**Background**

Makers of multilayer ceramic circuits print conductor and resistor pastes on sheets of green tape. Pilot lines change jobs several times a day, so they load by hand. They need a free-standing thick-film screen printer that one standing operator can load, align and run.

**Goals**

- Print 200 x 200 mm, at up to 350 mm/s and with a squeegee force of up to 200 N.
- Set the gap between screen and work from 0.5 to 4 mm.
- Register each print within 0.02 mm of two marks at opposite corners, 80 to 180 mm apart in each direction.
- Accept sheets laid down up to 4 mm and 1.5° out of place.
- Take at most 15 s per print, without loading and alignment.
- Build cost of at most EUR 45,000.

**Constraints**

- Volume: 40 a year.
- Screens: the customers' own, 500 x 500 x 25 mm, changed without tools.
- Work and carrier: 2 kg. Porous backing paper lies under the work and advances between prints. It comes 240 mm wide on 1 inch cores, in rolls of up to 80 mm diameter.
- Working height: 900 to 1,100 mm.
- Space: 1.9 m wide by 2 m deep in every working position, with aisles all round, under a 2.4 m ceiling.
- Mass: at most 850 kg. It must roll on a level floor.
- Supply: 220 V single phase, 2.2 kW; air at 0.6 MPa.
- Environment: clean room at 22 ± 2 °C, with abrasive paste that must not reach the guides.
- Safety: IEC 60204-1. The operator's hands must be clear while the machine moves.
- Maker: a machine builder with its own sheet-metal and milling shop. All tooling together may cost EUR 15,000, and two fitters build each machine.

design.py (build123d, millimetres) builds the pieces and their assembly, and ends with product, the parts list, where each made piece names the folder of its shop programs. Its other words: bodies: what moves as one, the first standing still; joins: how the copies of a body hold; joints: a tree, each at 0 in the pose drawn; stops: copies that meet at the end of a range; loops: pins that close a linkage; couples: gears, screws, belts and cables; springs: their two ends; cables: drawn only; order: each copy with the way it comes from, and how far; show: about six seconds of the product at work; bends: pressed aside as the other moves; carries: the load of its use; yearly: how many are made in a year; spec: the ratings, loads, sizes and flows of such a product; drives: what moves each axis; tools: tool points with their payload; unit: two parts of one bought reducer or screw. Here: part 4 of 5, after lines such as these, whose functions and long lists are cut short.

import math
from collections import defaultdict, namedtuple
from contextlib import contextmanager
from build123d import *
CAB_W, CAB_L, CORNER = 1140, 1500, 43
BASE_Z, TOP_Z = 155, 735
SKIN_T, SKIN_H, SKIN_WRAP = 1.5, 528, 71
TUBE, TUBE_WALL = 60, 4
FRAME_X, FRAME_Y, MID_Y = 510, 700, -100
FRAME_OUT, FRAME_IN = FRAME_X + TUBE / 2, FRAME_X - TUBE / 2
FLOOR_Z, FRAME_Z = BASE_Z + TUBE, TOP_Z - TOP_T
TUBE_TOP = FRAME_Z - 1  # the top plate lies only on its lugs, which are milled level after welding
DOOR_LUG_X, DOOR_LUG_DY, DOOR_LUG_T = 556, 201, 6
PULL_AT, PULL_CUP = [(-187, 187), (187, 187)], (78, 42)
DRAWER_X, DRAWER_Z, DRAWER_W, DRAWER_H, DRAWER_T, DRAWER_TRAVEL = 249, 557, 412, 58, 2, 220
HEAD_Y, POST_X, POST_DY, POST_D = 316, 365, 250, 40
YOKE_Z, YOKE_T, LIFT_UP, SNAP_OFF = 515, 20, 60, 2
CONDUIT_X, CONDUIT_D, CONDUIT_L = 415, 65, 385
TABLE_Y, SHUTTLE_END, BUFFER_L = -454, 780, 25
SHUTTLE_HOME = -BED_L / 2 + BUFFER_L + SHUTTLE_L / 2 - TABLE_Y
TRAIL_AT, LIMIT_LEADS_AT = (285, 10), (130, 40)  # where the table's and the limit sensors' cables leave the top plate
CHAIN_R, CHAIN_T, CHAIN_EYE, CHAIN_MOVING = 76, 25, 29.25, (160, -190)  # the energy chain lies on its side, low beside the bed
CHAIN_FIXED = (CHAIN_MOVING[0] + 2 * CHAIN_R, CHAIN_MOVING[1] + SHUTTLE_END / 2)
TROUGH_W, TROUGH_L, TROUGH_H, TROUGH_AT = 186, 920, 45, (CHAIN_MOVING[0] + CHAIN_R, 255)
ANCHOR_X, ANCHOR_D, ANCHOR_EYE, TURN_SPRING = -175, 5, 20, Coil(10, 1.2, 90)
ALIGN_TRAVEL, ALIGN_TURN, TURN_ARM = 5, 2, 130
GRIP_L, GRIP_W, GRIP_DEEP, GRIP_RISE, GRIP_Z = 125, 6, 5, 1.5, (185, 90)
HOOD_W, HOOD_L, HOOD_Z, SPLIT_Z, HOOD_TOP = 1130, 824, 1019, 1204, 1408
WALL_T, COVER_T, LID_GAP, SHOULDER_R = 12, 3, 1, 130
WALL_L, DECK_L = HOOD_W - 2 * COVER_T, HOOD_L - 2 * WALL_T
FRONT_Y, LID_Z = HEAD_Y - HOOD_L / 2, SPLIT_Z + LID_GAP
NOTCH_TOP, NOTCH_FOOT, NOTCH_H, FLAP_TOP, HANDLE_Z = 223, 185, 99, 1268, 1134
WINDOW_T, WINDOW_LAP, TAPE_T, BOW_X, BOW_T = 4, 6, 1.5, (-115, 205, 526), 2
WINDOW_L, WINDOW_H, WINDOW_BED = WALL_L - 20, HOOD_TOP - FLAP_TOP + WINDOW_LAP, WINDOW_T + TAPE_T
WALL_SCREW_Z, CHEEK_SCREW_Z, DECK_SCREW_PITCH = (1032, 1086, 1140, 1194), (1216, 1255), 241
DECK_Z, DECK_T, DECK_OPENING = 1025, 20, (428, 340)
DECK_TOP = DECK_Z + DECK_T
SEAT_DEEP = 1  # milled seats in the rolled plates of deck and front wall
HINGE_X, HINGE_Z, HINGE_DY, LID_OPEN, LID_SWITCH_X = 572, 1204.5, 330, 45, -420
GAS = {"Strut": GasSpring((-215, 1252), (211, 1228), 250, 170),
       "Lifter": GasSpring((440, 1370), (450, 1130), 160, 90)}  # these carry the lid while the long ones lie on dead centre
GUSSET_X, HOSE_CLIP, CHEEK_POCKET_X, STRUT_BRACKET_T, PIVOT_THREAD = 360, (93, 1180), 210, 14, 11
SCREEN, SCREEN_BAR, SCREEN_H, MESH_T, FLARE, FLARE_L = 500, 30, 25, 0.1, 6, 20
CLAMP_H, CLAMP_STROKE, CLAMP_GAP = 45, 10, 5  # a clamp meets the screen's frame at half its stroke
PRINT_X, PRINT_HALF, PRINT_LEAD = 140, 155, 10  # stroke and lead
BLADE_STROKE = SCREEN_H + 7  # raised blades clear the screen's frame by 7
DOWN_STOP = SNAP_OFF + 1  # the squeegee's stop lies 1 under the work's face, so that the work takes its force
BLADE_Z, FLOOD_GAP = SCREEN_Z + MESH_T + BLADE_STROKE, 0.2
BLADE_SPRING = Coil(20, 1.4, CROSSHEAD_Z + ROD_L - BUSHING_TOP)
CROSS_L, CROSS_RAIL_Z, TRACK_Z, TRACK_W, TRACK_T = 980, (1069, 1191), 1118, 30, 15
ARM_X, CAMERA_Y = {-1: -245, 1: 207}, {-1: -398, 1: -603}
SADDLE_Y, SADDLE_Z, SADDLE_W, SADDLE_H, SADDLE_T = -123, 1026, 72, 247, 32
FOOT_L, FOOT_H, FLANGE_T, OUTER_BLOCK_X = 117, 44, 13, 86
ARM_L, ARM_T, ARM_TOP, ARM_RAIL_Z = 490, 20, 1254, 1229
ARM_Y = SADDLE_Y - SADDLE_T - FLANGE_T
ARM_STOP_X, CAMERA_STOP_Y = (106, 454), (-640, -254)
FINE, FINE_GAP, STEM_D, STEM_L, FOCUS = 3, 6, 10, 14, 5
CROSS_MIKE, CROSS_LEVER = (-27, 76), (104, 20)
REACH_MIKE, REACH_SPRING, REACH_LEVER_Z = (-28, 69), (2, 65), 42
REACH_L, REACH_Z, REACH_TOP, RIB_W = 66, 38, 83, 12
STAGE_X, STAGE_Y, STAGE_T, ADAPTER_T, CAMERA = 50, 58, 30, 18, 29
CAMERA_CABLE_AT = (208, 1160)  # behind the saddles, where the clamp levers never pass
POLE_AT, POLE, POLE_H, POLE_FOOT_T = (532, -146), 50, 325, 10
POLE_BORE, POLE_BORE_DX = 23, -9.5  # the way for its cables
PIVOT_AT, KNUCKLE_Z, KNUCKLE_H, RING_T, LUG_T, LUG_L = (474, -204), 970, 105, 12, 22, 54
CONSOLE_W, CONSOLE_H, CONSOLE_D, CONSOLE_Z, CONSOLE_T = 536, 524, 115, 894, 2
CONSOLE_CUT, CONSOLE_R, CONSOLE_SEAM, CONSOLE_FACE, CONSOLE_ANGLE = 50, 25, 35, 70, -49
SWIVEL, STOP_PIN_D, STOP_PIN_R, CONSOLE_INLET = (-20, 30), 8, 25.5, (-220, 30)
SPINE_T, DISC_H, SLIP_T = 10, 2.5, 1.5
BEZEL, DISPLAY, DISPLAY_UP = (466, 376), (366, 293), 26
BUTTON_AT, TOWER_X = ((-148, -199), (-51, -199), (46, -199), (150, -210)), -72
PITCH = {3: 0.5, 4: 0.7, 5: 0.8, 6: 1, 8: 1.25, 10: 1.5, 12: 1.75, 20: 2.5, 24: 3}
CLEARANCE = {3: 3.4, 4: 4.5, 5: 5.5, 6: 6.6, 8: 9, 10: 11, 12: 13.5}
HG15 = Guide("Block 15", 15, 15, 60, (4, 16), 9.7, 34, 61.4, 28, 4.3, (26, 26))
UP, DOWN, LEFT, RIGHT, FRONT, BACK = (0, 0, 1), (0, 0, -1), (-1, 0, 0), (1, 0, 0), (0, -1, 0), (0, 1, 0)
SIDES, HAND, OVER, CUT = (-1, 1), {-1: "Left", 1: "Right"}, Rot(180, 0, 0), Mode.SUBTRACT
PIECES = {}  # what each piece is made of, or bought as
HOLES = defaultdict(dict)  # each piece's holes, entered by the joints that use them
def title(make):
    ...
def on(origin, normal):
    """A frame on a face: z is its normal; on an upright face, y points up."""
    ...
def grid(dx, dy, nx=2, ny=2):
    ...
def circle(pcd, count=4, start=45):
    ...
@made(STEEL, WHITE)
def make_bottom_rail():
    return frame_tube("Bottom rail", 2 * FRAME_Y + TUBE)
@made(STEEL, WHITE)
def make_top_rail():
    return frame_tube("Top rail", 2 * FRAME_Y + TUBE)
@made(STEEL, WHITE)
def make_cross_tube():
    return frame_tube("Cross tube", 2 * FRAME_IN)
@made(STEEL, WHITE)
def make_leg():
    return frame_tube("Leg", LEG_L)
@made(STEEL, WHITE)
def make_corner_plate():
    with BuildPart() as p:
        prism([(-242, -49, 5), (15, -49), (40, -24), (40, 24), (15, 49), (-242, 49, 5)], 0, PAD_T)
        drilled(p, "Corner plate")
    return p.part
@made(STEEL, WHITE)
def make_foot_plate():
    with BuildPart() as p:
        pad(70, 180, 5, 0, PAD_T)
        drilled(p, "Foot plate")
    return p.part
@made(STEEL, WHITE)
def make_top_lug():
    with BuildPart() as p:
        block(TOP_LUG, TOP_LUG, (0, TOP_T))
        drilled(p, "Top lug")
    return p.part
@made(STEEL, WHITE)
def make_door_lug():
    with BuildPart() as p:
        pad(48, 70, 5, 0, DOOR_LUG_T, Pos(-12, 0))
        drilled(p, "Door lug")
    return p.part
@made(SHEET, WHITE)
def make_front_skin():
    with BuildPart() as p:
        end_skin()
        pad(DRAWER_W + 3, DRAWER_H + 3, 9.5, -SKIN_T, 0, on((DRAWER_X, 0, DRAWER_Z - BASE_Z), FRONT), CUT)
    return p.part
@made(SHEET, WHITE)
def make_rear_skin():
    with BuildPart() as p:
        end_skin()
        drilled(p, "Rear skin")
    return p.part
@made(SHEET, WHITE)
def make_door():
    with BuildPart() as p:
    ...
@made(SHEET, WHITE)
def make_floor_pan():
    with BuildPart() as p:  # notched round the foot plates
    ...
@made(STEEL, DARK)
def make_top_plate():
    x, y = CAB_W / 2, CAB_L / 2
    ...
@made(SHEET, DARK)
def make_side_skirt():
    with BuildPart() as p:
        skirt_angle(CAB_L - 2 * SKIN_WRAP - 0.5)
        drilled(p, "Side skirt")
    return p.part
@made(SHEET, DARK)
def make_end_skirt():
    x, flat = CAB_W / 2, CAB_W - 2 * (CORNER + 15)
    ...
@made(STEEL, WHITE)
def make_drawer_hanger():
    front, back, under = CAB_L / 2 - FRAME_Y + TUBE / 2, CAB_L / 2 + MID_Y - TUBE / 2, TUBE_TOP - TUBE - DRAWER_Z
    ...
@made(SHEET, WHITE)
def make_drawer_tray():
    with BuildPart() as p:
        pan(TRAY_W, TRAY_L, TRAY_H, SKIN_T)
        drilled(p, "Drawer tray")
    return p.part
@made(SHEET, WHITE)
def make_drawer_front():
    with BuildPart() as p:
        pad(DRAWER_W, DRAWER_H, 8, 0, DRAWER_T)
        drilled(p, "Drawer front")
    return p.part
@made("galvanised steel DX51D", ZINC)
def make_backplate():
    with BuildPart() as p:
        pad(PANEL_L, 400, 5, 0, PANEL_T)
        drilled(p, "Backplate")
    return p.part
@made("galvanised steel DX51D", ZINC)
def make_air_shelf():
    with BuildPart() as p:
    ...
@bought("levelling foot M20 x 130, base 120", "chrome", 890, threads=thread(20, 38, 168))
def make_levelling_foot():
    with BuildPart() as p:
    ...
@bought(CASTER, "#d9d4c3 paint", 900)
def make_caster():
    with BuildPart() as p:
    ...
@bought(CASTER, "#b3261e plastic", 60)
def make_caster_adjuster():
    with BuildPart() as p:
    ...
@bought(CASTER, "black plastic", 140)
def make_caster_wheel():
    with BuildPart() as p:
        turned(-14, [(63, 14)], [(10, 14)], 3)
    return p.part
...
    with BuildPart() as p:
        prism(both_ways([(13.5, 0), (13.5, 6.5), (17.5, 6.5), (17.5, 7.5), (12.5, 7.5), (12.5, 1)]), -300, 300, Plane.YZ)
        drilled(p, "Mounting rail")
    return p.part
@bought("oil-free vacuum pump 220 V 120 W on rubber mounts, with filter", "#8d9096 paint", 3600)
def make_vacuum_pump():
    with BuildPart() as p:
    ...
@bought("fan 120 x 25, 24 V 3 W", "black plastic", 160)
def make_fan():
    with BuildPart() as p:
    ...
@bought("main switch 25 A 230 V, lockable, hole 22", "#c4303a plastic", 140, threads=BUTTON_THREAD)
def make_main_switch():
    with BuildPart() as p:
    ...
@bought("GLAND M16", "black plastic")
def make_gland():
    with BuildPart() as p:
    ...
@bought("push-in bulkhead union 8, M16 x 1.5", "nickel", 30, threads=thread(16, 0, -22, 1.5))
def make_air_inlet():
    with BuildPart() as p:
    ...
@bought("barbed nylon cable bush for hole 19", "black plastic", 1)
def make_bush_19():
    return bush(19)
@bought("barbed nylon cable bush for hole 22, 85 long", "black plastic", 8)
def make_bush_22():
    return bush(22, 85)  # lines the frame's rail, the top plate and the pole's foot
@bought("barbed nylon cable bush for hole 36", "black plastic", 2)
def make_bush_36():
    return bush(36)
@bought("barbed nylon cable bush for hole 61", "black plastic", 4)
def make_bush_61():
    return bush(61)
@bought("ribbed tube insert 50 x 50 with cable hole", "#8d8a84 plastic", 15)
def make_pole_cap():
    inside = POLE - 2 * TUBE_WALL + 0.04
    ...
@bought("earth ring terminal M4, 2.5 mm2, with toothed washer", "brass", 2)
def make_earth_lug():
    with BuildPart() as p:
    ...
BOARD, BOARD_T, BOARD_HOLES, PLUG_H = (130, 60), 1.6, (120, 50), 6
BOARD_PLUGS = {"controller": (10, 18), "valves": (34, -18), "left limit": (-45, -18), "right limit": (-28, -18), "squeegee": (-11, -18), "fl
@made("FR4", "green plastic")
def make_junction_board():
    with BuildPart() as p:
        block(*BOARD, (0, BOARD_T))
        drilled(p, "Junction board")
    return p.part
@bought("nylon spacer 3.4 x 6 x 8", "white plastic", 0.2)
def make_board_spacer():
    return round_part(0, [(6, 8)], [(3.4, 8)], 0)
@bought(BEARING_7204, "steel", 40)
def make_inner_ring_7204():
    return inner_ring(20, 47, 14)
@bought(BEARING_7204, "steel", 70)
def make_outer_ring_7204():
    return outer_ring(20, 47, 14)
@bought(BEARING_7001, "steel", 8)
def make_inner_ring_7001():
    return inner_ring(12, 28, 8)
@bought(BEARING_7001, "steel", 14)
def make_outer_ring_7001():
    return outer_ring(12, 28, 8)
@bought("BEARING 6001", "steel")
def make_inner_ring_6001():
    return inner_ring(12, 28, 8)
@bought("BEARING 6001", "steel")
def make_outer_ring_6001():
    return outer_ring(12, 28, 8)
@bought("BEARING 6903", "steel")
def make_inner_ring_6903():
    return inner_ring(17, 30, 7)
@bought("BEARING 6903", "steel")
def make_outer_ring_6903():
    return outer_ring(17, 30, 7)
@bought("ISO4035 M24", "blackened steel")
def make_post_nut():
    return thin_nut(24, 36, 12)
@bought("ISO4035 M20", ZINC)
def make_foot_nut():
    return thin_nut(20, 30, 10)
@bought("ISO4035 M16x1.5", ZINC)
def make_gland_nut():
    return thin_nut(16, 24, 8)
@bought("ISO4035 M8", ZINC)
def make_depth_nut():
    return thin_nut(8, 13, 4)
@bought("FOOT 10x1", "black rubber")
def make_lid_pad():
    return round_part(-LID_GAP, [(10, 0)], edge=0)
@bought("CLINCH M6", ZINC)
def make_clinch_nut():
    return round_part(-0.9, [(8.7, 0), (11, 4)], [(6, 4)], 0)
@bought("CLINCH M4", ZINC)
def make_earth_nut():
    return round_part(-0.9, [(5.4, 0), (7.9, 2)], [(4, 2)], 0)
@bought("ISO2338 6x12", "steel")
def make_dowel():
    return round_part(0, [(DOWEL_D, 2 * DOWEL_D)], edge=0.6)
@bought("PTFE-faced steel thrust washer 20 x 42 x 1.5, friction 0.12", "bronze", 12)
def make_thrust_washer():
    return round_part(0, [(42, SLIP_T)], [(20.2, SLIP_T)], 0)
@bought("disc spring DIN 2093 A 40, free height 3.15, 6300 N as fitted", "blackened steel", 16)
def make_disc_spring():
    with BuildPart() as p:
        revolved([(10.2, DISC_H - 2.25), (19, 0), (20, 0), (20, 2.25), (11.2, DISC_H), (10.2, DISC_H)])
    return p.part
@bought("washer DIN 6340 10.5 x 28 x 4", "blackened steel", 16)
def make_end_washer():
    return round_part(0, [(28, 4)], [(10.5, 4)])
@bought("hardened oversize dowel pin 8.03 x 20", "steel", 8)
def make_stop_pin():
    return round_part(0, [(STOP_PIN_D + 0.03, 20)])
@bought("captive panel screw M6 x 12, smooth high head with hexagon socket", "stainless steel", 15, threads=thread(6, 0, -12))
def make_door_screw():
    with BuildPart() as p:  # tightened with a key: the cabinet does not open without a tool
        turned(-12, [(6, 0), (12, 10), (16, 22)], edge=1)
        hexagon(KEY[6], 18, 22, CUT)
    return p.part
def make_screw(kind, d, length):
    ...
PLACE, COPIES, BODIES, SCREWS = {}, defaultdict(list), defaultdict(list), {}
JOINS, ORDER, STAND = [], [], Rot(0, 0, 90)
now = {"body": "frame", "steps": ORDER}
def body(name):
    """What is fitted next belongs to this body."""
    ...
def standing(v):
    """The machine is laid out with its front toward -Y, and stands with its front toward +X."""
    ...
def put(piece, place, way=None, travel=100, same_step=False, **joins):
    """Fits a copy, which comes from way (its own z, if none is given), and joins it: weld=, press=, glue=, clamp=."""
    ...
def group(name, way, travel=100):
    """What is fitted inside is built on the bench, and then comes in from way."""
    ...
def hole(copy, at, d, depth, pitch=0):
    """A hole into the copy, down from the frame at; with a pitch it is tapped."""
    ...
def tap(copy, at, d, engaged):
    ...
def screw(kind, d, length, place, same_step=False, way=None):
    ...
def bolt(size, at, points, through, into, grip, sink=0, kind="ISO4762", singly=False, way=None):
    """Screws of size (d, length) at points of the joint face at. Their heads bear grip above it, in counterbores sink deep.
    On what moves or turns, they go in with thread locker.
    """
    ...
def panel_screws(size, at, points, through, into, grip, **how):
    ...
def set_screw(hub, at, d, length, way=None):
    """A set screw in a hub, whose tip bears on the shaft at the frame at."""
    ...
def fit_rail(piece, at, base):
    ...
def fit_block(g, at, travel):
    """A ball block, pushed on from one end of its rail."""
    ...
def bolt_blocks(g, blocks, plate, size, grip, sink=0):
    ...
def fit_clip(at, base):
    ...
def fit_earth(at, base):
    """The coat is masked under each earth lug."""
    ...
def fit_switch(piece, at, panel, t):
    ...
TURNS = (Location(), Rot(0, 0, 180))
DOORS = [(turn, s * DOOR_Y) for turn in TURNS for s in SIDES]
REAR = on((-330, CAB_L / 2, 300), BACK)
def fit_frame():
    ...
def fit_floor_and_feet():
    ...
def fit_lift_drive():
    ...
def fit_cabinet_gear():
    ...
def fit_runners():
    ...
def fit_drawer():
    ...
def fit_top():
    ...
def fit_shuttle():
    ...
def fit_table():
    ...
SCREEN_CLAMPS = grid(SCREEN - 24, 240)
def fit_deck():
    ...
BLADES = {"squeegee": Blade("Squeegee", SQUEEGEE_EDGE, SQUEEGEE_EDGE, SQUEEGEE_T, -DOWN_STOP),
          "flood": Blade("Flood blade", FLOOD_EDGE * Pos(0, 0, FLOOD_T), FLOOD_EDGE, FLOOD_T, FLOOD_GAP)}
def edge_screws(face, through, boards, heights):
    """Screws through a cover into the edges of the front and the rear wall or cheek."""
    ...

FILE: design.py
def fit_hood():
    body("head")
    centre, walls, cheeks = Pos(0, HEAD_Y), [], []
    for turn, piece in zip(TURNS, ("Front wall", "Rear wall")):
        walls.append(put(piece, centre * turn * on((0, -HOOD_L / 2, HOOD_Z), FRONT)))
        panel_screws((6, 25), PLACE[walls[-1]] * Pos(0, DECK_Z + DECK_T / 2 - HOOD_Z, -WALL_T), grid(250, 0, 5, 1), walls[-1], "Deck-1", WALL_T)
    for turn, piece in zip(TURNS, ("Notched panel", "Hinge panel")):
        face = centre * turn * on((-WALL_L / 2, 0, HOOD_Z), LEFT)
        panel = put(piece, face)
        panel_screws((5, 12), face * Pos(0, DECK_Z + DECK_T / 2 - HOOD_Z), grid(DECK_SCREW_PITCH, 0, 4, 1), panel, "Deck-1", COVER_T)
        edge_screws(face, panel, walls, WALL_SCREW_Z)
    for s in SIDES:
        root = Pos(s * GUSSET_X, FRONT_Y + WALL_T, DECK_TOP)
        gusset = put("Gusset", root * on((0, 0, 0), RIGHT), UP, 200)
        bolt((6, 25), root * OVER, [(0, -25), (0, -90)], "Deck-1", gusset, 13, 7, way=[(0, 0, -60), (s * 400, 0, 0)])
        bolt((6, 16), root * on((0, 0, 0), FRONT), [(0, z - DECK_TOP) for z in (TRACK_Z, CROSS_RAIL_Z[1])], walls[0], gusset, 4.5, 7.5)
        fit_clip(on((s * HOSE_CLIP[0], FRONT_Y + WALL_T, HOSE_CLIP[1]), BACK), walls[0])

    def strut_bracket(s, at, turn, base, way=None):
        face = on((at[0], HEAD_Y + s * DECK_L / 2, at[1]), (0, -s, 0)) * Rot(0, 0, turn)
        bracket = put("Strut bracket", face, way)
        bolt((5, 20), face * Pos(0, -48), grid(22, 0, 2, 1), bracket, base, STRUT_BRACKET_T)
        tap(bracket, face * Pos(0, 0, STRUT_BRACKET_T), 6, PIVOT_THREAD)
    for s, wall in zip(SIDES, walls):
        for g in GAS.values():
            strut_bracket(s, g.head, 0, wall, UP)
        put("Lid pad", Pos(40 - WALL_L / 2, HEAD_Y + s * (HOOD_L - WALL_T) / 2, SPLIT_Z) * OVER, UP, glue=wall)
    at = on((LID_SWITCH_X, HEAD_Y - DECK_L / 2, SPLIT_Z), BACK)
    bolt((4, 20), at * Pos(0, -19), grid(0, 18, 1, 2), put("Lid switch", at), walls[0], 13)
    body("lid")
    for s, turn, piece in zip(SIDES, TURNS, ("Front cheek", "Rear cheek")):
        cheeks.append(put(piece, centre * turn * on((0, -HOOD_L / 2, LID_Z), FRONT), UP))
        strut_bracket(s, GAS["Strut"].lid, -90 * s, cheeks[-1])
        strut_bracket(s, GAS["Lifter"].lid, 90 * s, cheeks[-1])
    sill = Pos(-WALL_L / 2, HEAD_Y, FLAP_TOP - WINDOW_LAP)
    tapes = [put("Ledge tape", sill * Pos(0, s * (DECK_L / 2 + 2.75)), glue=cheek_) for s, cheek_ in zip(SIDES, cheeks)]
    for x in BOW_X:
        crown = Pos(x, HEAD_Y, HOOD_TOP - WINDOW_BED)
        bow = put("Roof bow", crown * OVER, UP)
        for s, cheek_ in zip(SIDES, cheeks):
            panel_screws((4, 8), crown * on((0, s * DECK_L / 2, -13), (0, -s, 0)), grid(16, 0, 2, 1), bow, cheek_, BOW_T,
                         way=[(0, -s * 40, 0), (0, 0, -20), (-50, 0, 0), (0, 0, 100)])
        tapes.append(put("Bow tape", crown, glue=bow))
    back = put("Lid back", Pos(HOOD_W / 2, HEAD_Y, LID_Z), RIGHT)
    edge_screws(on((WALL_L / 2, HEAD_Y, LID_Z), RIGHT), back, cheeks, (1225, 1300, 1375))
    for s in SIDES:
        at = on((HINGE_X, HEAD_Y + s * HINGE_DY, HINGE_Z), FRONT)
        body("head")
        leaf = put("Hinge leaf", at, RIGHT)
        body("lid")
        knuckle = put("Hinge knuckle", at, same_step=True)
        for name, dz, cover, half in (("head", -20, panel, leaf), ("lid", 20, back, knuckle)):
            body(name)
            panel_screws((5, 10), on((HOOD_W / 2, HEAD_Y + s * HINGE_DY, HINGE_Z + dz), LEFT), grid(36, 0, 2, 1), cover, half, COVER_T, way=[(-130, 0, 0), (0, 0, 250)])
        for kind, g in GAS.items():
            y, slope = HEAD_Y + s * (DECK_L / 2 - STRUT_BRACKET_T - 5), Rot(0, 0, math.degrees(math.atan2(g.head[1] - g.lid[1], g.head[0] - g.lid[0])))
            body(f"{END[s]} {kind.lower()} tube")
            put(f"{kind} tube", on((g.lid[0], y, g.lid[1]), FRONT) * slope, (0, -s, 0))
            body(f"{END[s]} {kind.lower()} rod")
            put(f"{kind} rod", on((g.head[0], y, g.head[1]), FRONT) * slope, same_step=True)
            for name, (x, z) in (("lid", g.lid), ("head", g.head)):
                body(name)
                put("Strut pivot", on((x, y + 5 * s, z), (0, -s, 0)))
    body("lid")
    put("Window", sill, LEFT, glue=tapes)
    face = on((-WALL_L / 2, HEAD_Y, LID_Z), LEFT)
    with group("flap", LEFT):
        flap, at = put("Flap", face), face * Pos(0, HANDLE_Z - LID_Z, COVER_T)
        panel_screws((5, 12), at * OVER, grid(92, 0, 2, 1), flap, put("Lid handle", at), COVER_T)
    edge_screws(face, flap, cheeks, CHEEK_SCREW_Z)


END = {-1: "front", 1: "rear"}


def fit_micrometer(at, holder, moved, moved_body, set_at):
    """The stem is held by a set screw; the spindle's tip is screwed into what it moves."""
    fixed = now["body"]
    hole(holder, at, STEM_D, STEM_L)
    tap(moved, at * Pos(0, 0, -STEM_L - FINE_GAP), 4, 6)
    put("Micrometer", at)
    body(moved_body)
    put("Micrometer spindle", at, same_step=True)
    body(fixed)
    set_screw(holder, set_at * Pos(0, 0, 4.99), 4, 10)


def stop_screw(base, at):
    """Its head stands in the way of what slides."""
    tap(base, at, 6, 6)
    screw("ISO4762", 6, 6, at)


def fit_cross_rails():
    body("head")
    wall = "Front wall-1"
    for z in CROSS_RAIL_Z:
        fit_rail("Cross rail", on((0, FRONT_Y + SEAT_DEEP, z), FRONT), wall)
    track = put("Cross track", on((0, FRONT_Y + SEAT_DEEP, TRACK_Z), FRONT))
    bolt((4, 12), PLACE[track], grid(130, 0, 8, 1), track, wall, 6, 9)
    for s in SIDES:
        at = on((s * CAMERA_CABLE_AT[0], FRONT_Y, CAMERA_CABLE_AT[1]), FRONT)
        hole(wall, at, 19, WALL_T)  # passes an RJ45 plug
        put("Bush 19", at, press=wall)


def fit_arm(s):
    side, at = HAND[s].lower(), Pos(ARM_X[s], SADDLE_Y, SADDLE_Z)
    body(f"{side} arm")
    stations = ((0, CROSS_RAIL_Z[1]), (0, CROSS_RAIL_Z[0]), (OUTER_BLOCK_X, CROSS_RAIL_Z[0]))
    blocks = [fit_block(HG15, on((ARM_X[s] + s * x, FRONT_Y + SEAT_DEEP, z), FRONT), s * 330) for x, z in stations]
    plate = put(f"{HAND[s]} saddle", at, FRONT)
    bolt_blocks(HG15, blocks, plate, (4, 16), 11.5, SADDLE_T + FLANGE_T - 11.5)
    body(f"{side} arm clamp")
    lever = at * Pos(s * CROSS_LEVER[0], CROSS_LEVER[1], TRACK_Z + TRACK_W / 2 - SADDLE_Z)
    with group(f"{side} cross clamp", (s, 0, 0), 300):
        clamp = put(f"{HAND[s]} cross clamp", at)
        hole(clamp, lever * Pos(0, 0, 8), 5, 8, PITCH[5])
        put("Cross lever", lever * Rot(0, 0, 90 - 90 * s))
    fit_micrometer(at * on((s * (CLAMP_X + STEM_L), *CROSS_MIKE), (s, 0, 0)), clamp, plate, f"{side} arm", at * on((s * (CLAMP_X + STEM_L / 2), *CROSS_MIKE), FRONT))
    body("head")
    for x in (ARM_STOP_X[0] - 5, ARM_STOP_X[1] + 5):
        stop_screw("Front wall-1", on((s * x, FRONT_Y, CROSS_RAIL_Z[0] - 13), FRONT))
    stop = put("End stop", on((s * (CROSS_L / 2 + 10), FRONT_Y, sum(CROSS_RAIL_Z) / 2), FRONT))
    bolt((5, 20), PLACE[stop], grid(0, 112, 1, 2), stop, "Front wall-1", 14.5, 5.5)
    body(f"{side} arm")
    face, root = at * on((0, -SADDLE_T, 0), FRONT), Pos(ARM_X[s], ARM_Y, ARM_TOP)
    inner = on((ARM_X[s] - s * ARM_T / 2, 0, ARM_RAIL_Z), (-s, 0, 0))
    with group(f"{side} arm", FRONT):
        flange_ = put("Arm flange", face)
        web = put(f"{HAND[s]} arm", root, FRONT)
        bolt((8, 20), root * on((0, 0, -84), BACK), grid(0, 68, 1, 3), flange_, web, 4.5, 8.5)
        bolt((4, 20), root * Pos(0, -ARM_L / 2), [(0, y) for y in (-220, -18, 97, 215)], put("Arm track", root * Pos(0, -ARM_L / 2)), web, 13, 7)
        fit_rail("Arm rail", Pos(0, ARM_Y - ARM_L / 2) * inner, web)
        body(f"{side} camera")
        runner = fit_block(HG15, Pos(0, CAMERA_Y[s]) * inner, s * 300)
        body(f"{side} arm")
        for y in (CAMERA_STOP_Y[0] - 5, CAMERA_STOP_Y[1] + 5):
            stop_screw(web, Pos(0, y, 13) * inner)
        clip = put("Loop clip", on((ARM_X[s] + s * ARM_T / 2, ARM_Y - 58, CAMERA_CABLE_AT[1]), (s, 0, 0)) * TURNS[s < 0])
        bolt((3, 8), PLACE[clip], [(7.5, 0)], clip, web, 1.5)
        fit_camera(s, runner)
    body(f"{side} arm")
    bolt((6, 20), face * Pos(0, 147), grid(52, 176), flange_, plate, 6.5, 6.5, singly=True)


def fit_camera(s, runner):
    side, at = HAND[s].lower(), Pos(ARM_X[s], CAMERA_Y[s], ARM_RAIL_Z)
    body(f"{side} camera")
    plate = put(f"{HAND[s]} camera plate", at, (-s, 0, 0))
    bolt_blocks(HG15, [runner], plate, (4, 12), 7.5, 4.5)
    housing = put(f"{HAND[s]} spring block", at)
    bolt((4, 45), at * Pos(s * (6 - STAGE_X), 66, REACH_Z), grid(0, 30, 1, 2), housing, plate, 38, 7)
    body(f"{side} camera clamp")
    clamp = put(f"{HAND[s]} reach clamp", at)
    shoulder = at * on((s * REACH_MIKE[0], REACH_L / 2 - STEM_L, REACH_MIKE[1]), FRONT)
    hole(clamp, shoulder * Pos(0, 0, REACH_L - STEM_L), 18, REACH_L - STEM_L)
    fit_micrometer(shoulder, clamp, housing, f"{side} camera", at * Pos(s * REACH_MIKE[0], (REACH_L - STEM_L) / 2, REACH_MIKE[1]))
    lever = at * on((s * RIB_W / 2, -12, REACH_LEVER_Z), (s, 0, 0))
    hole(clamp, lever * Pos(0, 0, 8), 4, 8, PITCH[4])
    put("Reach lever", lever * Rot(0, 0, -90 - 25 * s + 25))
    tie = at * on((s * REACH_SPRING[0], SPRING_Y, REACH_SPRING[1]), BACK)  # a screw and spring draw the camera against the micrometer
    hole(housing, tie * Pos(0, 0, HEAD_FACE + REACH_L - SPRING_Y), 9.5, 14)
    hole(housing, tie, CLEARANCE[5], SPRING_Y - HEAD_FACE)
    tap(clamp, tie * Pos(0, 0, REACH_L / 2 - SPRING_Y), 5, 8)
    body(f"{side} camera")
    put("Backlash spring", tie, (s, 0, 0))
    body(f"{side} camera clamp")
    screw("ISO4762", 5, 55, tie * Pos(0, 0, BACKLASH_SPRING.length))
    body(f"{side} camera")
    face = at * on((-s * STAGE_X, STAGE_Y, 0), (-s, 0, 0))
    base = put("Focus base", face)
    body(f"{side} focus")
    slide = put("Focus slide", face, same_step=True)
    body(f"{side} camera")
    bolt((3, 16), face, grid(40, 50), base, plate, 10, 5)
    body(f"{side} focus")
    with group(f"{side} camera", (-s, 0, 0)):
        adapter = put("Camera adapter", face * Pos(0, 0, STAGE_T))
        eye = at * Pos(-s * (STAGE_X + STAGE_T + ADAPTER_T + CAMERA / 2), STAGE_Y)
        camera = put("Camera", eye * Rot(0, 0, 90 - 90 * s), (-s, 0, 0))
        bolt((3, 16), face * Pos(0, 0, STAGE_T + ADAPTER_T) * OVER, grid(0, 20, 1, 2), adapter, camera, 12, 6)
        put("Lens", eye * Pos(0, 0, -21) * Rot(0, 0, -70 * s), DOWN)
    bolt((3, 16), PLACE[adapter], grid(40, 24), adapter, slide, 11, 7)


SWING = Location((*PIVOT_AT, 0), CONSOLE_ANGLE)
CONSOLE = SWING * on((LUG_L + CONSOLE_W / 2, -CONSOLE_FACE, CONSOLE_Z + CONSOLE_H / 2), FRONT)


def fit_pole():
    body("frame")
    toward = math.degrees(math.atan2(POLE_AT[1] - PIVOT_AT[1], POLE_AT[0] - PIVOT_AT[0]))
    with group("pole", UP):
        foot = put("Pole foot", Pos(*POLE_AT, TOP_Z))
        pole = put("Pole", Pos(*POLE_AT, TOP_Z + POLE_FOOT_T + POLE_H / 2), weld=foot)
        webs = [put("Pole web", Location((*PIVOT_AT, KNUCKLE_Z + z), toward), (-1, -1, 0), weld=pole) for z in (22, 72)]
        knuckle = put("Knuckle", SWING * Pos(0, 0, KNUCKLE_Z), (-1, -1, 0), weld=webs)
        for end in (Pos(0, 0, KNUCKLE_H), OVER):
            ring = put("Thrust ring", PLACE[knuckle] * Rot(0, 0, sum(SWIVEL) / 2) * end, weld=knuckle)
            hole(ring, PLACE[ring] * Pos(-STOP_PIN_R, 0, RING_T), STOP_PIN_D, RING_T)
            put("Stop pin", PLACE[ring] * Pos(-STOP_PIN_R, 0), press=ring)
        put("Pole cap", PLACE[pole] * Pos(0, 0, POLE_H / 2), press=pole)
    bolt((8, 20), PLACE[foot], [(-20, 50), (20, 50), (20, -50), (-12, -50)], foot, "Top plate-1", POLE_FOOT_T)
    hole("Top rail-2", Pos(POLE_AT[0] + POLE_BORE_DX, POLE_AT[1], TUBE_TOP), 22, TUBE)
    put("Bush 22", Pos(POLE_AT[0] + POLE_BORE_DX, POLE_AT[1], TUBE_TOP - TUBE) * OVER, [(0, 0, -100), (200, 0, 0)], press="Top rail-2")


def fit_console():
    top, low = SWING * Pos(0, 0, KNUCKLE_Z + KNUCKLE_H + RING_T + SLIP_T), SWING * Pos(0, 0, KNUCKLE_Z - RING_T - 0.5)
    put("Thrust washer", top * Pos(0, 0, -SLIP_T))
    body("console")
    lugs = [put("Console lug", top * OVER, UP), put("Console lug", low, DOWN)]
    body("frame")
    put("Thrust washer", top * Pos(0, 0, LUG_T))
    put("Disc spring", top * Pos(0, 0, LUG_T + SLIP_T))  # grips the upper lug between the washers: 25 N m, or 45 N at the console's far edge
    washer = put("End washer", top * Pos(0, 0, LUG_T + SLIP_T + DISC_H))
    bolt((10, 20), PLACE[washer], [(0, 0)], [], "Knuckle-1", 4)
    body("console")
    plane, tabs = Plane(CONSOLE), []
    with group("console", plane.x_dir):
        face = put("Console face", CONSOLE)
        shell = put("Console shell", CONSOLE, -plane.z_dir, weld=face)
        bottom = put("Console bottom", CONSOLE, -plane.z_dir, weld=[face, shell])
        spine = put("Console spine", CONSOLE * Pos(CONSOLE_T - CONSOLE_W / 2, 0) * Rot(0, 90, 0), -plane.z_dir, weld=[face, shell])
        for s in SIDES:
            for at, angle, wall in (((s * (CONSOLE_W / 2 - CONSOLE_T), 170), 90 - 90 * s, shell), ((s * 170, CONSOLE_T - CONSOLE_H / 2), -90, bottom)):
                tabs.append(put("Console tab", CONSOLE * Location((*at, CONSOLE_T - CONSOLE_D), angle), -plane.z_dir, weld=wall))
    for lug in lugs:
        bolt((8, 25), PLACE[lug] * on((LUG_L, 0, -LUG_T / 2), RIGHT), grid(40, 0, 2, 1), [shell, spine], lug, CONSOLE_T + SPINE_T)
    roof = CONSOLE * Pos(TOWER_X, CONSOLE_H / 2, -CONSOLE_FACE) * Rot(-90, 0, 0)
    tower = put("Tower", roof)
    for k, piece in enumerate(("Green light", "Amber light", "Red light")):
        put(piece, roof * Pos(0, 0, 82 + k * TIER), same_step=True)
    hole(shell, roof, 16, CONSOLE_T)
    panel_screws((4, 10), roof * OVER, circle(40, 3), shell, tower, CONSOLE_T)
    screen = put("Panel computer", CONSOLE * Pos(0, DISPLAY_UP))
    put("Display", PLACE[screen], same_step=True, glue=screen)  # the glass comes bonded in its bezel
    panel_screws((4, 8), PLACE[screen] * OVER, grid(BEZEL[0] - 18, 160), face, screen, CONSOLE_T)
    for piece, at in zip(("Green button", "Amber button", "Red button", "Stop button"), BUTTON_AT):
        fit_switch(piece, CONSOLE * Pos(*at), face, CONSOLE_T)
    back = put("Console back", CONSOLE * Pos(0, 0, CONSOLE_T - CONSOLE_D), [plane.z_dir * -10, plane.y_dir * 600])
    hole(back, PLACE[back] * Pos(*CONSOLE_INLET), 36, CONSOLE_T)
    put("Bush 36", PLACE[back] * Pos(*CONSOLE_INLET, -CONSOLE_T) * OVER, press=back)
    for tab in tabs:
        panel_screws((4, 8), PLACE[tab] * OVER, [(-18, 0)], back, tab, CONSOLE_T)


def fit_doors():
    body("frame")
    for k, (turn, y) in enumerate(DOORS):
        at = turn * on((-FRAME_OUT, y, TUBE_TOP - TUBE + 13), LEFT)
        magnet = put("Door magnet", at)
        panel_screws((4, 8), at, grid(52, 0, 2, 1), magnet, f"Top rail-{k // 2 + 1}", 4)
        face, feet = turn * on((-CAB_W / 2, y, BASE_Z + SKIN_H / 2), RIGHT), [turn * Pos(-DOOR_LUG_X, y + s * DOOR_LUG_DY, BASE_Z) for s in SIDES]
        fit_earth(turn * Location((-FRAME_X, y + 110, FLOOR_Z), -90), f"Bottom rail-{k // 2 + 1}")
        with group(f"door {k + 1}", -Plane(face).z_dir):
            door = put("Door", face, magnet=magnet)
            for pull in PULL_AT:
                bolt((3, 5), face * Pos(*pull), grid(94, 0, 2, 1), door, put("Door pull", face * Pos(*pull) * OVER), SKIN_T)
            for foot in feet:
                hole(door, foot * Pos(0, 0, SKIN_T), 8.7, SKIN_T)
                put("Clinch nut", foot * Pos(0, 0, SKIN_T), press=door)
            stud = turn * Location((-DOOR_LUG_X, y, BASE_Z + SKIN_T), 90)  # for the door's earth lead
            hole(door, stud, 5.4, SKIN_T)
            put("Earth nut", stud, press=door)
            put("Earth lug", stud * Pos(0, 0, 2))
            screw("ISO4762", 4, 5, stud * Pos(0, 0, 3.5))
        for i, foot in enumerate(feet, 2 * k + 1):
            hole(f"Door lug-{i}", foot, 7, DOOR_LUG_T)
            put("Door screw", foot * Pos(0, 0, -DOOR_LUG_T) * OVER)


fit_frame()
fit_lift_drive()
fit_floor_and_feet()
fit_cabinet_gear()
fit_runners()
fit_top()
fit_drawer()
fit_shuttle()
fit_table()
fit_deck()
fit_hood()
fit_cross_rails()
fit_arm(-1)
fit_arm(1)
fit_pole()
fit_console()
fit_doors()

for piece_name, entry in PIECES.items():  # bought units list their tapped holes
    tapped = [h for h in HOLES[piece_name].values() if h.pitch and "bought" in entry]
    if tapped:
        entry["threads"] = entry.get("threads", []) + [{"male": False, "d": h.d, "pitch": h.pitch, "from": list(h.place.position), "to": list((h.place * Pos(0, 0, -h.depth)).position)} for h in tapped]


def copies(make):
    piece = make()
    return [STAND * place * piece for place in COPIES[title(make)]]


def screws(name):
    piece = make_screw(*SCREWS[name])
    return [STAND * place * piece for place in COPIES[name]]


# ---------------------------------------------------------------- axes

def joint(name, kind, base, moves, at, axis, travel=None, **more):
    return {"name": name, "type": kind, "on": base, "moves": moves, "at": standing(at), "axis": standing(axis), **({"range": list(travel)} if travel else {}), **more}


def stop(name, at, *between):
    return {"joint": name, "at": at, "between": list(between)}


def spot(copy):
    return PLACE[copy].position


def spring(copy, c, start, end):
    return {"copy": copy, "from": [start, standing(spot(copy))], "to": [end, standing((PLACE[copy] * Pos(0, 0, c.length)).position)]}


def drive(name, fixed, moving, rated, peak, speed, **more):
    return {"joint": name, "by": [fixed, moving], "rated": rated, "peak": peak, "speed": speed, **more}


TURN_TRAVEL = round(TURN_ARM * math.tan(math.radians(ALIGN_TURN)), 2)
CLAMPS = [f"screen clamp {n + 1}" for n in range(len(SCREEN_CLAMPS))]
JOINTS = [
    joint("shuttle", "slide", "frame", "shuttle", spot("Shuttle-1"), BACK, (SHUTTLE_HOME, SHUTTLE_END)),
    joint("align x", "slide", "shuttle", "x stage", spot("Middle tray-1"), RIGHT, (-ALIGN_TRAVEL, ALIGN_TRAVEL)),
    joint("align y", "slide", "x stage", "y stage", spot("Upper tray-1"), BACK, (-ALIGN_TRAVEL, ALIGN_TRAVEL)),
    joint("align turn", "hinge", "y stage", "table", spot("Vacuum table-1"), UP, (-ALIGN_TURN, ALIGN_TURN)),
    joint("turn rod", "slide", "y stage", "turn rod", spot("Turn rod-1"), BACK, (-TURN_TRAVEL, TURN_TRAVEL)),
    joint("left reel", "hinge", "table", "left reel", spot("Reel spindle-1"), BACK),
    joint("right reel", "hinge", "table", "right reel", spot("Reel spindle-2"), BACK),
    joint("lift", "slide", "frame", "head", spot("Yoke-1"), UP, (-SNAP_OFF, LIFT_UP)),
    joint("lift screw", "hinge", "frame", "lift screw", spot("Lift screw-1"), UP),
    joint("lift rotor", "hinge", "frame", "lift rotor", spot("Lift rotor-1"), UP),
    joint("print", "slide", "head", "carriage", spot("Bridge-1"), RIGHT, (-PRINT_HALF - PRINT_X, PRINT_HALF - PRINT_X)),
    joint("print screw", "hinge", "head", "print screw", spot("Print screw-1"), RIGHT),
    joint("squeegee", "slide", "carriage", "squeegee", spot("Piston rod-1"), DOWN, (0, BLADE_STROKE + DOWN_STOP)),  # the depth screws set where both strokes end
    joint("flood", "slide", "carriage", "flood", spot("Piston rod-2"), DOWN, (0, BLADE_STROKE - FLOOD_GAP)),
    joint("lid", "hinge", "head", "lid", (HINGE_X, HEAD_Y, HINGE_Z), BACK, (0, LID_OPEN), holds_by=["Strut tube-1", "Strut rod-1"]),  # all four gas springs share the lid's weight
    joint("console", "hinge", "frame", "console", spot("Knuckle-1"), UP, SWIVEL, holds_by=["Thrust washer-2", "Console lug-1"]),
    joint("drawer", "slide", "frame", "drawer", spot("Drawer tray-1"), FRONT, (0, DRAWER_TRAVEL)),
    *(joint(name, "slide", "head", name, spot(f"Clamp plunger-{n}"), UP, (CLAMP_GAP - CLAMP_STROKE, CLAMP_GAP)) for n, name in enumerate(CLAMPS, 1)),
    joint("screen", "slide", "head", "screen", spot("Screen frame-1"), BACK, (0, SCREEN + 2 * FLARE_L), comes_out=True, lifts_off=True,
          after=dict.fromkeys(CLAMPS, CLAMP_GAP), holds_by=["Clamp plunger-1", "Screen frame-1"]),
]
STOPS = [
    stop("shuttle", SHUTTLE_HOME, "Shock absorber-1", "Strike pad-2"), stop("shuttle", SHUTTLE_END, "Shock absorber-2", "Strike pad-1"),
    stop("lift", -SNAP_OFF, "Yoke-1", "Stop pillar-1"), stop("lift", LIFT_UP, "Yoke-1", "Guide housing-1"),
    stop("print", -PRINT_HALF - PRINT_X, "Nut block-1", "Buffer-1"), stop("print", PRINT_HALF - PRINT_X, "Nut block-1", "Buffer-2"),
    stop("squeegee", BLADE_STROKE + DOWN_STOP, "Depth screw-1", "Blade cylinder-1"), stop("flood", BLADE_STROKE - FLOOD_GAP, "Depth screw-2", "Blade cylinder-2"),
    *(stop("console", end, "Console lug-1", "Stop pin-1") for end in SWIVEL),
]
LOOPS = [{"between": ["table", "turn rod"], "type": "slot", "at": standing(spot("Cam follower-1")), "axis": UP, "along": standing(RIGHT)}]
SPRINGS = [spring("Turn spring-1", TURN_SPRING, "y stage", "table"),
           *(spring(f"Blade spring-{2 * n + k}", BLADE_SPRING, "carriage", name) for n, name in enumerate(BLADES) for k in (1, 2))]
for n, hand in enumerate(SIDES, 1):
    which, half_block = HAND[hand].lower(), HG15.length / 2
    cross = (ARM_STOP_X[0] + half_block - abs(ARM_X[hand]), ARM_STOP_X[1] - half_block - OUTER_BLOCK_X - abs(ARM_X[hand]))
    reach = (CAMERA_STOP_Y[0] + half_block - CAMERA_Y[hand], CAMERA_STOP_Y[1] - half_block - CAMERA_Y[hand])
    JOINTS += [
        joint(f"{which} arm", "slide", "head", f"{which} arm", spot(f"{HAND[hand]} saddle-1"), (hand, 0, 0), cross, holds_by=[f"Cross lever-{n}", "Cross track-1"]),
        joint(f"{which} arm fine", "slide", f"{which} arm", f"{which} arm clamp", spot(f"Micrometer-{2 * n - 1}"), RIGHT, (-FINE, FINE), holds_by=[f"Micrometer-{2 * n - 1}", f"Micrometer spindle-{2 * n - 1}"]),
        joint(f"{which} camera", "slide", f"{which} arm", f"{which} camera", spot(f"{HAND[hand]} camera plate-1"), BACK, reach, holds_by=[f"Reach lever-{n}", f"Arm track-{n}"]),
        joint(f"{which} camera fine", "slide", f"{which} camera", f"{which} camera clamp", spot(f"Micrometer-{2 * n}"), BACK, (-FINE, FINE), holds_by=[f"Micrometer-{2 * n}", f"Micrometer spindle-{2 * n}"]),
        joint(f"{which} focus", "slide", f"{which} camera", f"{which} focus", spot(f"Focus slide-{n}"), UP, (-FOCUS, FOCUS), holds_by=[f"Focus base-{n}", f"Focus slide-{n}"]),
    ]
    for kind, gas in GAS.items():
        strut, barrel = f"{END[hand]} {kind.lower()}", f"{kind} tube-{n}"
        JOINTS += [joint(f"{strut} swing", "hinge", "lid", f"{strut} tube", spot(barrel), BACK),
                   joint(strut, "slide", f"{strut} tube", f"{strut} rod", spot(barrel), Plane(PLACE[barrel]).x_dir, (0, gas.stroke))]
        LOOPS.append({"between": [f"{strut} rod", "head"], "at": standing(spot(f"{kind} rod-{n}")), "axis": standing(BACK)})
    for k in range(1, len(GRIPS) + 1):
        grip, lug = f"{which} reel lug {k}", f"Spindle lug-{len(GRIPS) * (n - 1) + k}"
        JOINTS.append(joint(grip, "slide", f"{which} reel", grip, spot(lug), Plane(PLACE[lug]).z_dir, (-GRIP_RISE, 0), holds_by="load"))
    SPRINGS.append(spring(f"Backlash spring-{n}", BACKLASH_SPRING, f"{which} camera", f"{which} camera clamp"))


# ---------------------------------------------------------------- cables and hoses
# 220 V 10 A, standing: mains lead, gland, main switch, C16 breaker, filter; then the 24 V supply, and the vacuum pump by the terminal strip.
#   Each mains cable has an earth core. Backplate, frame, top plate, shuttle, deck and each door have an earth wire of their
#   own; the console has only 24 V.
# 24 V 10 A, standing, from the supply by the strip's fuses: controller, both safety relays, sensors, fans, panel computer,
#   vacuum valve and squeegee regulator. The work stays on the chuck through a stop.
# 220 V and 24 V, switched, by two poles each of two contactors in series, to the switched strip. 220 V: the three servo drives.
#   24 V 6 A: the three stepper drivers, both lift brakes by a 2 A fuse and the brake relay, and the output module, which feeds the
#   reels and the head's valves.
# Drive 1: lift motor and encoder, and the brake relay: the motor's brake and the screw's fall whenever the head stands or the motor
#   loses its load.
# Drive 2: print motor and encoder. Drive 3: forcer and read head. Stepper drivers 1 to 3: the table's actuators, with
#   home switch and encoder in the same cable. Controller outputs: vacuum valve, squeegee pressure, tower, and the lenses' lights
#   by way of the cameras' plugs. The computer feeds the cameras (PoE). Controller inputs: console buttons, pressure and vacuum switch, the
#   state of both safety relays, limit sensors, and by the junction board the head's limits and the blades' four reed switches.
# Stop: the stop button or the lid switch opens the safety relay. At once it drops the dump valve and makes the servo drives
#   brake (SS1); after 0.3 s it drops both contactors, which cuts all 14 drives. It closes again only on the amber button, and
#   only if contactors and dump valve have fallen back.
# Two hands: the start buttons are wired to the two-hand relay. Unless both are held, it keeps shuttle and lift at a monitored
#   standstill (SS2), whatever the controller asks.
# Air, 0.6 MPa: inlet, air unit, dump valve, the head's valves; then the flood cylinder, the squeegee's by its own regulator
#   (0 to 215 N, set at the console), and the screen clamps, which a check valve keeps shut. With the air dumped, springs raise
#   both blades. Vacuum: pump, valve, elbow, chuck.

CABLES = []
POWER, SIGNAL, AIR, CAMERA_LEAD, EARTH = "#d9731a rubber", "black rubber", "#5aa7d8 plastic", "#1f7fd0 rubber", "#9fbf2a rubber"


def wire(d, finish, *route, sweep=30):
    """A cable through corners, which are rounded to four diameters or more; a body's name says what carries those after it."""
    corners, carrier = [], "frame"
    for item in route:
        if isinstance(item, str):
            carrier = item
        else:
            corners.append((carrier, item.position if isinstance(item, Location) else Vector(item)))
    legs = [b - a for (_, a), (_, b) in zip(corners, corners[1:])]
    through = [(*corners[0], legs[0])]
    for (carrier, corner), a, b in zip(corners[1:], legs, legs[1:]):
        cut = min(max(6 * d, sweep), 0.49 * a.length * (1 + (a is legs[0])), 0.49 * b.length * (1 + (b is legs[-1])))
        through += [(carrier, corner - a.normalized() * cut, a), (carrier, corner + b.normalized() * cut, b)]
    through.append((*corners[-1], legs[-1]))
    CABLES.append({"d": d, "finish": finish, "through": [[carrier, standing(at), standing(way.normalized())] for carrier, at, way in through]})


def lead(copy, x, y, z, out):
    """Two corners: a socket on the copy, and a point straight out from it."""
    return [PLACE[copy] * Pos(x, y, z), PLACE[copy] * Pos(Vector(x, y, z) + out)]


def terminal(copy, x=0, y=0, level=180):
    """A lead from a device on the backplate to the level in which the wires run."""
    deep = {**UNITS, **RAIL_UNITS}[copy.rpartition("-")[0]][2]
    return lead(copy, x, y, deep, (0, 0, level - deep))


def trunk(copy, x, y, z):
    """From a device round the end of the backplate into the middle of the cabinet, at height z."""
    return [*terminal(copy, x, y, 190), (-512, -100, z), (-430, -40, z)]


def over(d, finish, *route, **how):
    wire(d, finish, *route[:-1], *route[-1][::-1], **how)


MAINS_LEAD = [(-300, -295, 110), (0, -295, 110), (0, 0, 110), (0, 0, -105)]  # from the floor behind the cabinet through the gland
over(9, SIGNAL, *(REAR * Pos(*corner) for corner in MAINS_LEAD), lead("Main switch-1", 0, -5, -50, (0, 0, -55)))
over(9, SIGNAL, *lead("Main switch-1", 0, 5, -50, (0, 0, -90)), REAR * Pos(0, 100, -140), (-440, 400, 240), (-440, -520, 240), lead("Breaker-1", 0, -42.5, 40, (0, -45, 0)))
for source, load in (  # 1.5 mm2, where only the breaker or the supply limits the current
        (("Breaker-1", 0, 12), ("Mains filter-1", 0, -30)), (("Mains filter-1", 0, 10), ("Contactor-2", 0, 12)), (("Mains filter-1", 0, 30), ("Power supply-1", 15, 12)),
        (("Mains filter-1", 0, -10), ("Terminal strip-1", 38, 12)), (("Power supply-1", -15, -12), ("Terminal strip-1", 38, -12)),
        (("Contactor-2", 0, -12), ("Contactor-1", 0, -12)), (("Contactor-1", 0, 12), ("Switched strip-1", -15, -12)),  # 220 V, switched
        (("Power supply-1", 15, -12), ("Contactor-2", -14, 12)), (("Contactor-2", -14, -12), ("Contactor-1", -14, -12)), (("Contactor-1", -14, 12), ("Switched strip-1", 15, -12)),  # 24 V, switched
        *((("Switched strip-1", 7 * n - 25, 12), (f"Servo drive-{n}", 0, -60)) for n in (1, 2, 3))):
    over(7, "grey rubber", *terminal(*source), terminal(*load))
for source, load in (  # signals, and what the strips' fuses feed
        (("Safety relay-1", 0, 0), ("Contactor-1", 14, 0)), (("Safety relay-1", 0, -18), ("Contactor-2", 14, -18)), (("Safety relay-1", 0, -8), ("Terminal strip-1", 28, -12)),
        (("Safety relay-1", -7, 0), ("Controller-1", 50, 15)), (("Two hand relay-1", 0, -8), ("Controller-1", 40, 15)), (("Two hand relay-1", 0, -18), ("Terminal strip-1", 20, -12)),
        (("Terminal strip-1", -38, -12), ("Controller-1", 40, -15)), (("Controller-1", 60, -15), ("Output module-1", -8, 0)), (("Switched strip-1", 5, -12), ("Output module-1", 8, 0)),
        *((("Switched strip-1", 7 * n - 3, 12), (f"Stepper driver-{n}", 0, -30)) for n in (1, 2, 3)),
        (("Switched strip-1", -5, -12), ("Brake relay-1", 3, -4)), (("Servo drive-1", 0, 5), ("Brake relay-1", 3, 4)),
        *((("Safety relay-1", 7, 6 * n), (f"Servo drive-{n}", 0, 30)) for n in (1, 2, 3)),
        *((("Two hand relay-1", 7, 6 * n), (f"Servo drive-{n}", 0, 18)) for n in (1, 3)),
        (("Controller-1", 60, 15), ("Servo drive-1", 0, 45)), (("Servo drive-1", 0, 60), ("Servo drive-2", 0, 60)), (("Servo drive-2", 0, 45), ("Servo drive-3", 0, 45)),
        (("Servo drive-3", 0, 60), ("Stepper driver-1", 0, 30)), (("Stepper driver-1", 0, 18), ("Stepper driver-2", 0, 18)), (("Stepper driver-2", 0, 30), ("Stepper driver-3", 0, 30))):
    over(5, "grey rubber", *terminal(*source), terminal(*load))

# Lift, fans, pump, air and start buttons
for d, colour, plug, height in ((8, POWER, -35, 132), (6, SIGNAL, -10, 159)):
    over(d, colour, *trunk("Servo drive-1", 0, plug, 475 + plug), (-230, 430, FLOOR_Z + height), lead("Lift motor-1", 0, 52, height, (0, 62, 0)))
over(4, SIGNAL, *trunk("Brake relay-1", -3, 4, 320), (-230, 445, FLOOR_Z + 122), lead("Lift motor-1", 7, 52, 132, (0, 75, 0)))
over(4, SIGNAL, *trunk("Brake relay-1", -3, -4, 310), lead("Screw brake-1", -36, -36, 25, (-45, -45, 0)))
for n, hand in enumerate(SIDES, 1):
    over(3, SIGNAL, *trunk("Controller-1", -70 + 6 * n, 15, 420 + 6 * n), lead(f"Limit sensor-{n}", -9, 0, 5, (-50, 0, 0)))
    over(3, SIGNAL, *trunk("Terminal strip-1", 6 * n - 30, -12, 250 + 5 * n), (-75 + 6 * n, -40, 255), lead(f"Fan-{n}", 58.5, 20, 25, (0, 0, 70)))
    over(4, SIGNAL, *trunk("Two hand relay-1", -6, 8 * n, 615 + 6 * n), (-200 + 10 * n, -40, 620), (-200 + 10 * n, -150, 620),
         *[(-200, -580, 670)] * (hand < 0), *[(120, -150, 620)] * (hand > 0), lead(f"Start button-{n}", 0, 0, -20, (0, 0, -45)))
for k, (source, load, face) in enumerate(((("Terminal strip-1", 0, -12), "Vacuum pump-1", (0, -40, 114)), (("Controller-1", -64, -15), "Vacuum valve-1", (0, 35, 60)), (("Controller-1", -58, -15), "Air unit-1", (0, 0, 130)),
                                          (("Safety relay-1", -7, -14), "Dump valve-1", (0, -22, 110)))):
    over(6, SIGNAL, *trunk(*source, 270 + 8 * k), (100, -40, 400), lead(load, *face, (0, 0, 190 - face[2])))
over(8, AIR, *lead("Air inlet-1", 0, 0, -22, (0, 0, -80)), lead("Air unit-1", 0, 61, 80, (0, 80, 0)))
over(8, AIR, *lead("Air unit-1", 0, -40, 130, (0, 0, 50)), lead("Dump valve-1", 0, 22, 110, (0, 0, 70)))
over(6, AIR, *lead("Vacuum pump-1", 0, 55, 150, (0, 0, 50)), lead("Vacuum valve-1", 0, -35, 60, (0, 0, 140)))


def chain_loop(out, z):
    """Round the energy chain's bend, from its fixed toward its moving end; out is how far outside its middle line."""
    reach = (CHAIN_R + out) / math.cos(math.pi / 8)
    return [(TROUGH_AT[0] + x, CHAIN_FIXED[1] + 20 + y, z) for x, y in circle(2 * reach, 8, 22.5)[:4]]


def to_table(start, k):
    """Up through the top plate, and through the energy chain to the shuttle; k is the cable's place in the bundle."""
    dx, dy = grid(8, 8, 3, 3)[k]
    out, dz = grid(8, 8, 2, 5)[k]
    x, y, z = TRAIL_AT[0] + dx, TRAIL_AT[1] + dy, CHAIN_Z + dz
    return [*start, (x, -40, 500 + 8 * k), (x, y, 650), (x, y, z + 20), (CHAIN_FIXED[0] + out, CHAIN_FIXED[1] - 80, z), *chain_loop(out, z),
            "shuttle", (CHAIN_MOVING[0] - out, CHAIN_MOVING[1] - 60 + dz / 2, z)]


CHAIN_Z = TOP_Z + SKIN_T + CHAIN_EYE
for z in (CHAIN_Z - CHAIN_T / 2, CHAIN_Z + CHAIN_T / 2):  # the closed links of the energy chain, which hold the cables to a radius of ten diameters
    wire(CHAIN_T, "black plastic", (CHAIN_FIXED[0], CHAIN_FIXED[1] + 6, z), *chain_loop(0, z), "shuttle", (CHAIN_MOVING[0], CHAIN_MOVING[1] + 6, z))
over(7, POWER, *to_table(trunk("Servo drive-3", 0, -35, 470), 0), (164, -296, 817), (98, -302, 813), (75, -302, 799), lead("Forcer-1", -15, 100, -6, (0, 52, 0)))
over(5, SIGNAL, *to_table(trunk("Servo drive-3", 0, -10, 495), 1), (164, -286, 817), (98, -295, 812), (75, -295, 799), (-131, -295, 799), lead("Read head-1", 0, 18, -9, (0, 40, 0)))
for n, (motor, carrier, x, z, inside) in enumerate((
        ("Stage actuator-1", "shuttle", -15, 863, [(-15, -325, 863), (-135, -325, 863), (-135, spot("Stage actuator-1").Y, 863)]),
        ("Stage actuator-2", "x stage", 20, 891, [(20, -370, 891), (55, -410, 891), (55, -560, 891), (95, -560, 891)]),
        ("Turn actuator-1", "y stage", -15, 919, [(-15, -350, 919), (-90, -400, 919), (-90, -588, 919), (-TURN_ARM, -588, 919)])), 1):
    wire(4, SIGNAL, *to_table(trunk(f"Stepper driver-{n}", 0, 0, 540 + 6 * n), n + 1), (164, -262, 850), (x, -272, 850 + 4 * n), carrier,
         *[(x, -280, z)] * (n > 1), *inside, PLACE[motor] * Pos(-110, 0, 8))
over(4, AIR, *to_table(lead("Vacuum valve-1", 0, 0, 60, (0, 0, 200)), 5), (156, -255, 855), (0, -255, 860), "table", (0, -275, 891), lead("Vacuum elbow-1", 0, -16, 40, (0, -40, 0)))
for n, hand in enumerate(SIDES, 1):
    over(4, SIGNAL, *to_table(trunk("Output module-1", 6 * hand, -15, 565 + 6 * n), n + 5), (156, -240, 865), "table", lead(f"Reel motor-{n}", 0, -32, 40, (0, -22, 0)))
    x, y = LIMIT_LEADS_AT[0], LIMIT_LEADS_AT[1] + 2 * hand
    over(3, SIGNAL, *trunk("Controller-1", -46 + 6 * n, 15, 585 + 5 * n), (x, -40, 600), (x, y, 650), (x, y, TOP_Z + 18),
         (x, y + hand * 40, TOP_Z + 4), (133, spot(f"Limit sensor-{n + 2}").Y, TOP_Z + 4), lead(f"Limit sensor-{n + 2}", 9, 0, 4, (12, 0, 0)))


def to_head(start, k, rise):
    """In a slack bow to the conduit, and up through it to rise above the deck."""
    dx, dy = [*circle(42, 9), *circle(14, 3)][k]
    x, y = CONDUIT_X + dx, HEAD_Y + dy
    return [*start, (x, 20, 400 + 6 * k), (x, 130, 340), "head", (x, y, 340), (x, y, DECK_TOP + rise)]


for k, (d, colour, plug, along) in enumerate(((7, POWER, -35, 82), (6, SIGNAL, -10, 109))):
    over(d, colour, *to_head(trunk("Servo drive-2", 0, plug, 445 + 10 * k), k, 175), lead("Print motor-1", 0, 42, along, (0, 48, 0)))
over(4, EARTH, *lead("Terminal strip-1", 30, -30, 20, (0, -50, 0)), lead("Earth lug-1", 18, 0, 3, (14, 0, 0)))
over(4, EARTH, *terminal("Terminal strip-1", -10, -20), (-400, -130, 260), lead("Earth lug-2", 18, 0, 3, (25, 0, 0)))
over(4, EARTH, *trunk("Terminal strip-1", 0, -20, 605), lead("Earth lug-3", 18, 0, 3, (30, 0, 0)))
over(4, EARTH, *to_table(trunk("Terminal strip-1", 20, -20, 530), 8), lead("Earth lug-4", 18, 0, 3, (35, 0, 0)))
over(4, EARTH, *to_head(trunk("Terminal strip-1", 10, -20, 410), 9, 35), lead("Earth lug-5", 18, 0, 3, (25, 0, 0)))
over(7, SIGNAL, *to_head(trunk("Controller-1", 0, 15, 400), 7, 70), lead("Junction board-1", *BOARD_PLUGS["controller"], BOARD_T + PLUG_H, (0, 0, 60)))
over(5, SIGNAL, *to_head(trunk("Output module-1", 0, 15, 405), 10, 78), lead("Junction board-1", BOARD_PLUGS["controller"][0] + 15, BOARD_PLUGS["controller"][1], BOARD_T + PLUG_H, (0, 0, 60)))
over(4, SIGNAL, *to_head(trunk("Controller-1", 10, 15, 395), 11, 140), lead("Squeegee regulator-1", 0, 18, 85, (0, 0, 55)))
over(4, AIR, "head", *lead("Valve block-1", -22, -15, 52, (0, 0, 65)), lead("Squeegee regulator-1", 16, 0, 77, (0, 0, 40)))
for n in range(6, 6 + 2 * len(DOORS), 2):
    over(4, EARTH, *lead(f"Earth lug-{n}", 18, 0, 3, (30, 0, 0)), PLACE[f"Earth lug-{n + 1}"] * Pos(50, 0, 130), lead(f"Earth lug-{n + 1}", 18, 0, 3, (32, 0, 0)))
over(6, AIR, *to_head(lead("Dump valve-1", 0, 0, 110, (0, 0, 140)), 6, 120), lead("Valve block-1", 0, 35, 60, (0, 0, 60)))
over(5, SIGNAL, "head", *lead("Junction board-1", *BOARD_PLUGS["valves"], BOARD_T + PLUG_H, (0, 0, 90)), lead("Valve block-1", 22, 35, 52, (0, 0, 48)))
over(3, SIGNAL, "head", *lead("Junction board-1", *BOARD_PLUGS["left limit"], BOARD_T + PLUG_H, (0, 0, 40)), (540, 60, 1060), (-130, 60, 1060), lead("Limit sensor-5", 0, -15, 5, (0, -45, 0)))
over(3, SIGNAL, "head", *lead("Junction board-1", *BOARD_PLUGS["right limit"], BOARD_T + PLUG_H, (0, 0, 46)), (546, 66, 1066), (250, 66, 1066), lead("Limit sensor-6", 0, -15, 5, (0, -45, 0)))
over(4, SIGNAL, *to_head(trunk("Safety relay-1", 0, 8, 390), 8, 40), (400, 38, 1056), (LID_SWITCH_X, 38, 1056), lead("Lid switch-1", 0, -35, 7, (0, -70, 0)))
over(4, AIR, "head", *lead("Valve block-1", -22, 35, 52, (0, 0, 30)), lead("Screen clamp-3", 12, -12, CLAMP_H, (0, 0, 40)))
for a, b in ((3, 4), (4, 2), (2, 1)):
    around = [(x, HEAD_Y + 180, DECK_TOP + CLAMP_H + 22) for x in (215, -215)] * (a == 4)
    over(4, AIR, "head", *lead(f"Screen clamp-{a}", -12, 12, CLAMP_H, (0, 0, 22)), *around, lead(f"Screen clamp-{b}", 12, -12, CLAMP_H, (0, 0, 22)))
for n, (name, hand) in enumerate(zip(BLADES, (1, -1)), 1):  # each cylinder's two hoses and its reed switches' lead swing from a clip opposite the middle of their travel
    down = lead("Squeegee regulator-1", 0, -18, 85, (0, 0, 42)) if hand > 0 else lead("Valve block-1", -22, -45, 52, (0, 0, 75))
    lines = ((4, AIR, 15, lead("Valve block-1", -22, 20 - 25 * n, 52, (0, 0, 75))), (4, AIR, 60, down),
             (3, SIGNAL, 38, lead("Junction board-1", *BOARD_PLUGS[name], BOARD_T + PLUG_H, (0, 0, 110))))
    for k, (d, colour, port, source) in enumerate(lines):
        x, y, z = hand * HOSE_CLIP[0], FRONT_Y + WALL_T + 6.5 + 4.3 * k, HOSE_CLIP[1] - 16
        over(d, colour, "head", *source, (400, -20, z), (x + 60, y + 12, z), (x + 35, y, z), (x - 45, y, z), (x - 45, 70, 1250 + port), "carriage",
             PLACE[f"Blade cylinder-{n}"] * Pos(-55, 130 * hand, port + 20), lead(f"Blade cylinder-{n}", -20, 0, port, (-35, 0, 0)))


def from_console(end, k):
    """From a device in the console through its back, and down the pole into the cabinet."""
    dx, dy = [*circle(13, 6), (0, 0)][k]
    inlet, x, y = CONSOLE * Pos(CONSOLE_INLET[0] + dx, CONSOLE_INLET[1] + dy), POLE_AT[0] + POLE_BORE_DX + dx, POLE_AT[1] + dy
    return ["console", *end, inlet * Pos(0, 0, -88), inlet * Pos(0, 0, -175), "frame", (x, y, 1130), (x, y, 610)]


over(6, SIGNAL, *from_console(lead("Panel computer-1", -120, 0, -55, (0, 0, -33)), 0), (440, -40, 590), trunk("Controller-1", 20, 15, 380))
over(5, SIGNAL, *from_console(lead("Stop button-1", 0, 0, -45, (0, 0, -43)), 1), (440, -40, 580), trunk("Safety relay-1", 0, 15, 370))
over(5, SIGNAL, *from_console(lead("Green button-1", -4, 0, -45, (0, 0, -43)), 2), (440, -40, 570), trunk("Controller-1", 30, 15, 360))
over(5, SIGNAL, *from_console(lead("Tower-1", 0, 0, 0, (0, 0, -50)), 3), (440, -40, 560), trunk("Controller-1", 20, -15, 350))
over(5, SIGNAL, *from_console(lead("Panel computer-1", -120, 20, -55, (0, 0, -33)), 6), (440, -40, 550), trunk("Terminal strip-1", 10, -12, 345))
for a, b in (("Green", "Amber"), ("Amber", "Red")):
    over(4, SIGNAL, "console", *lead(f"{a} button-1", 4, 0, -45, (0, 0, -25)), lead(f"{b} button-1", -4, 0, -45, (0, 0, -25)))
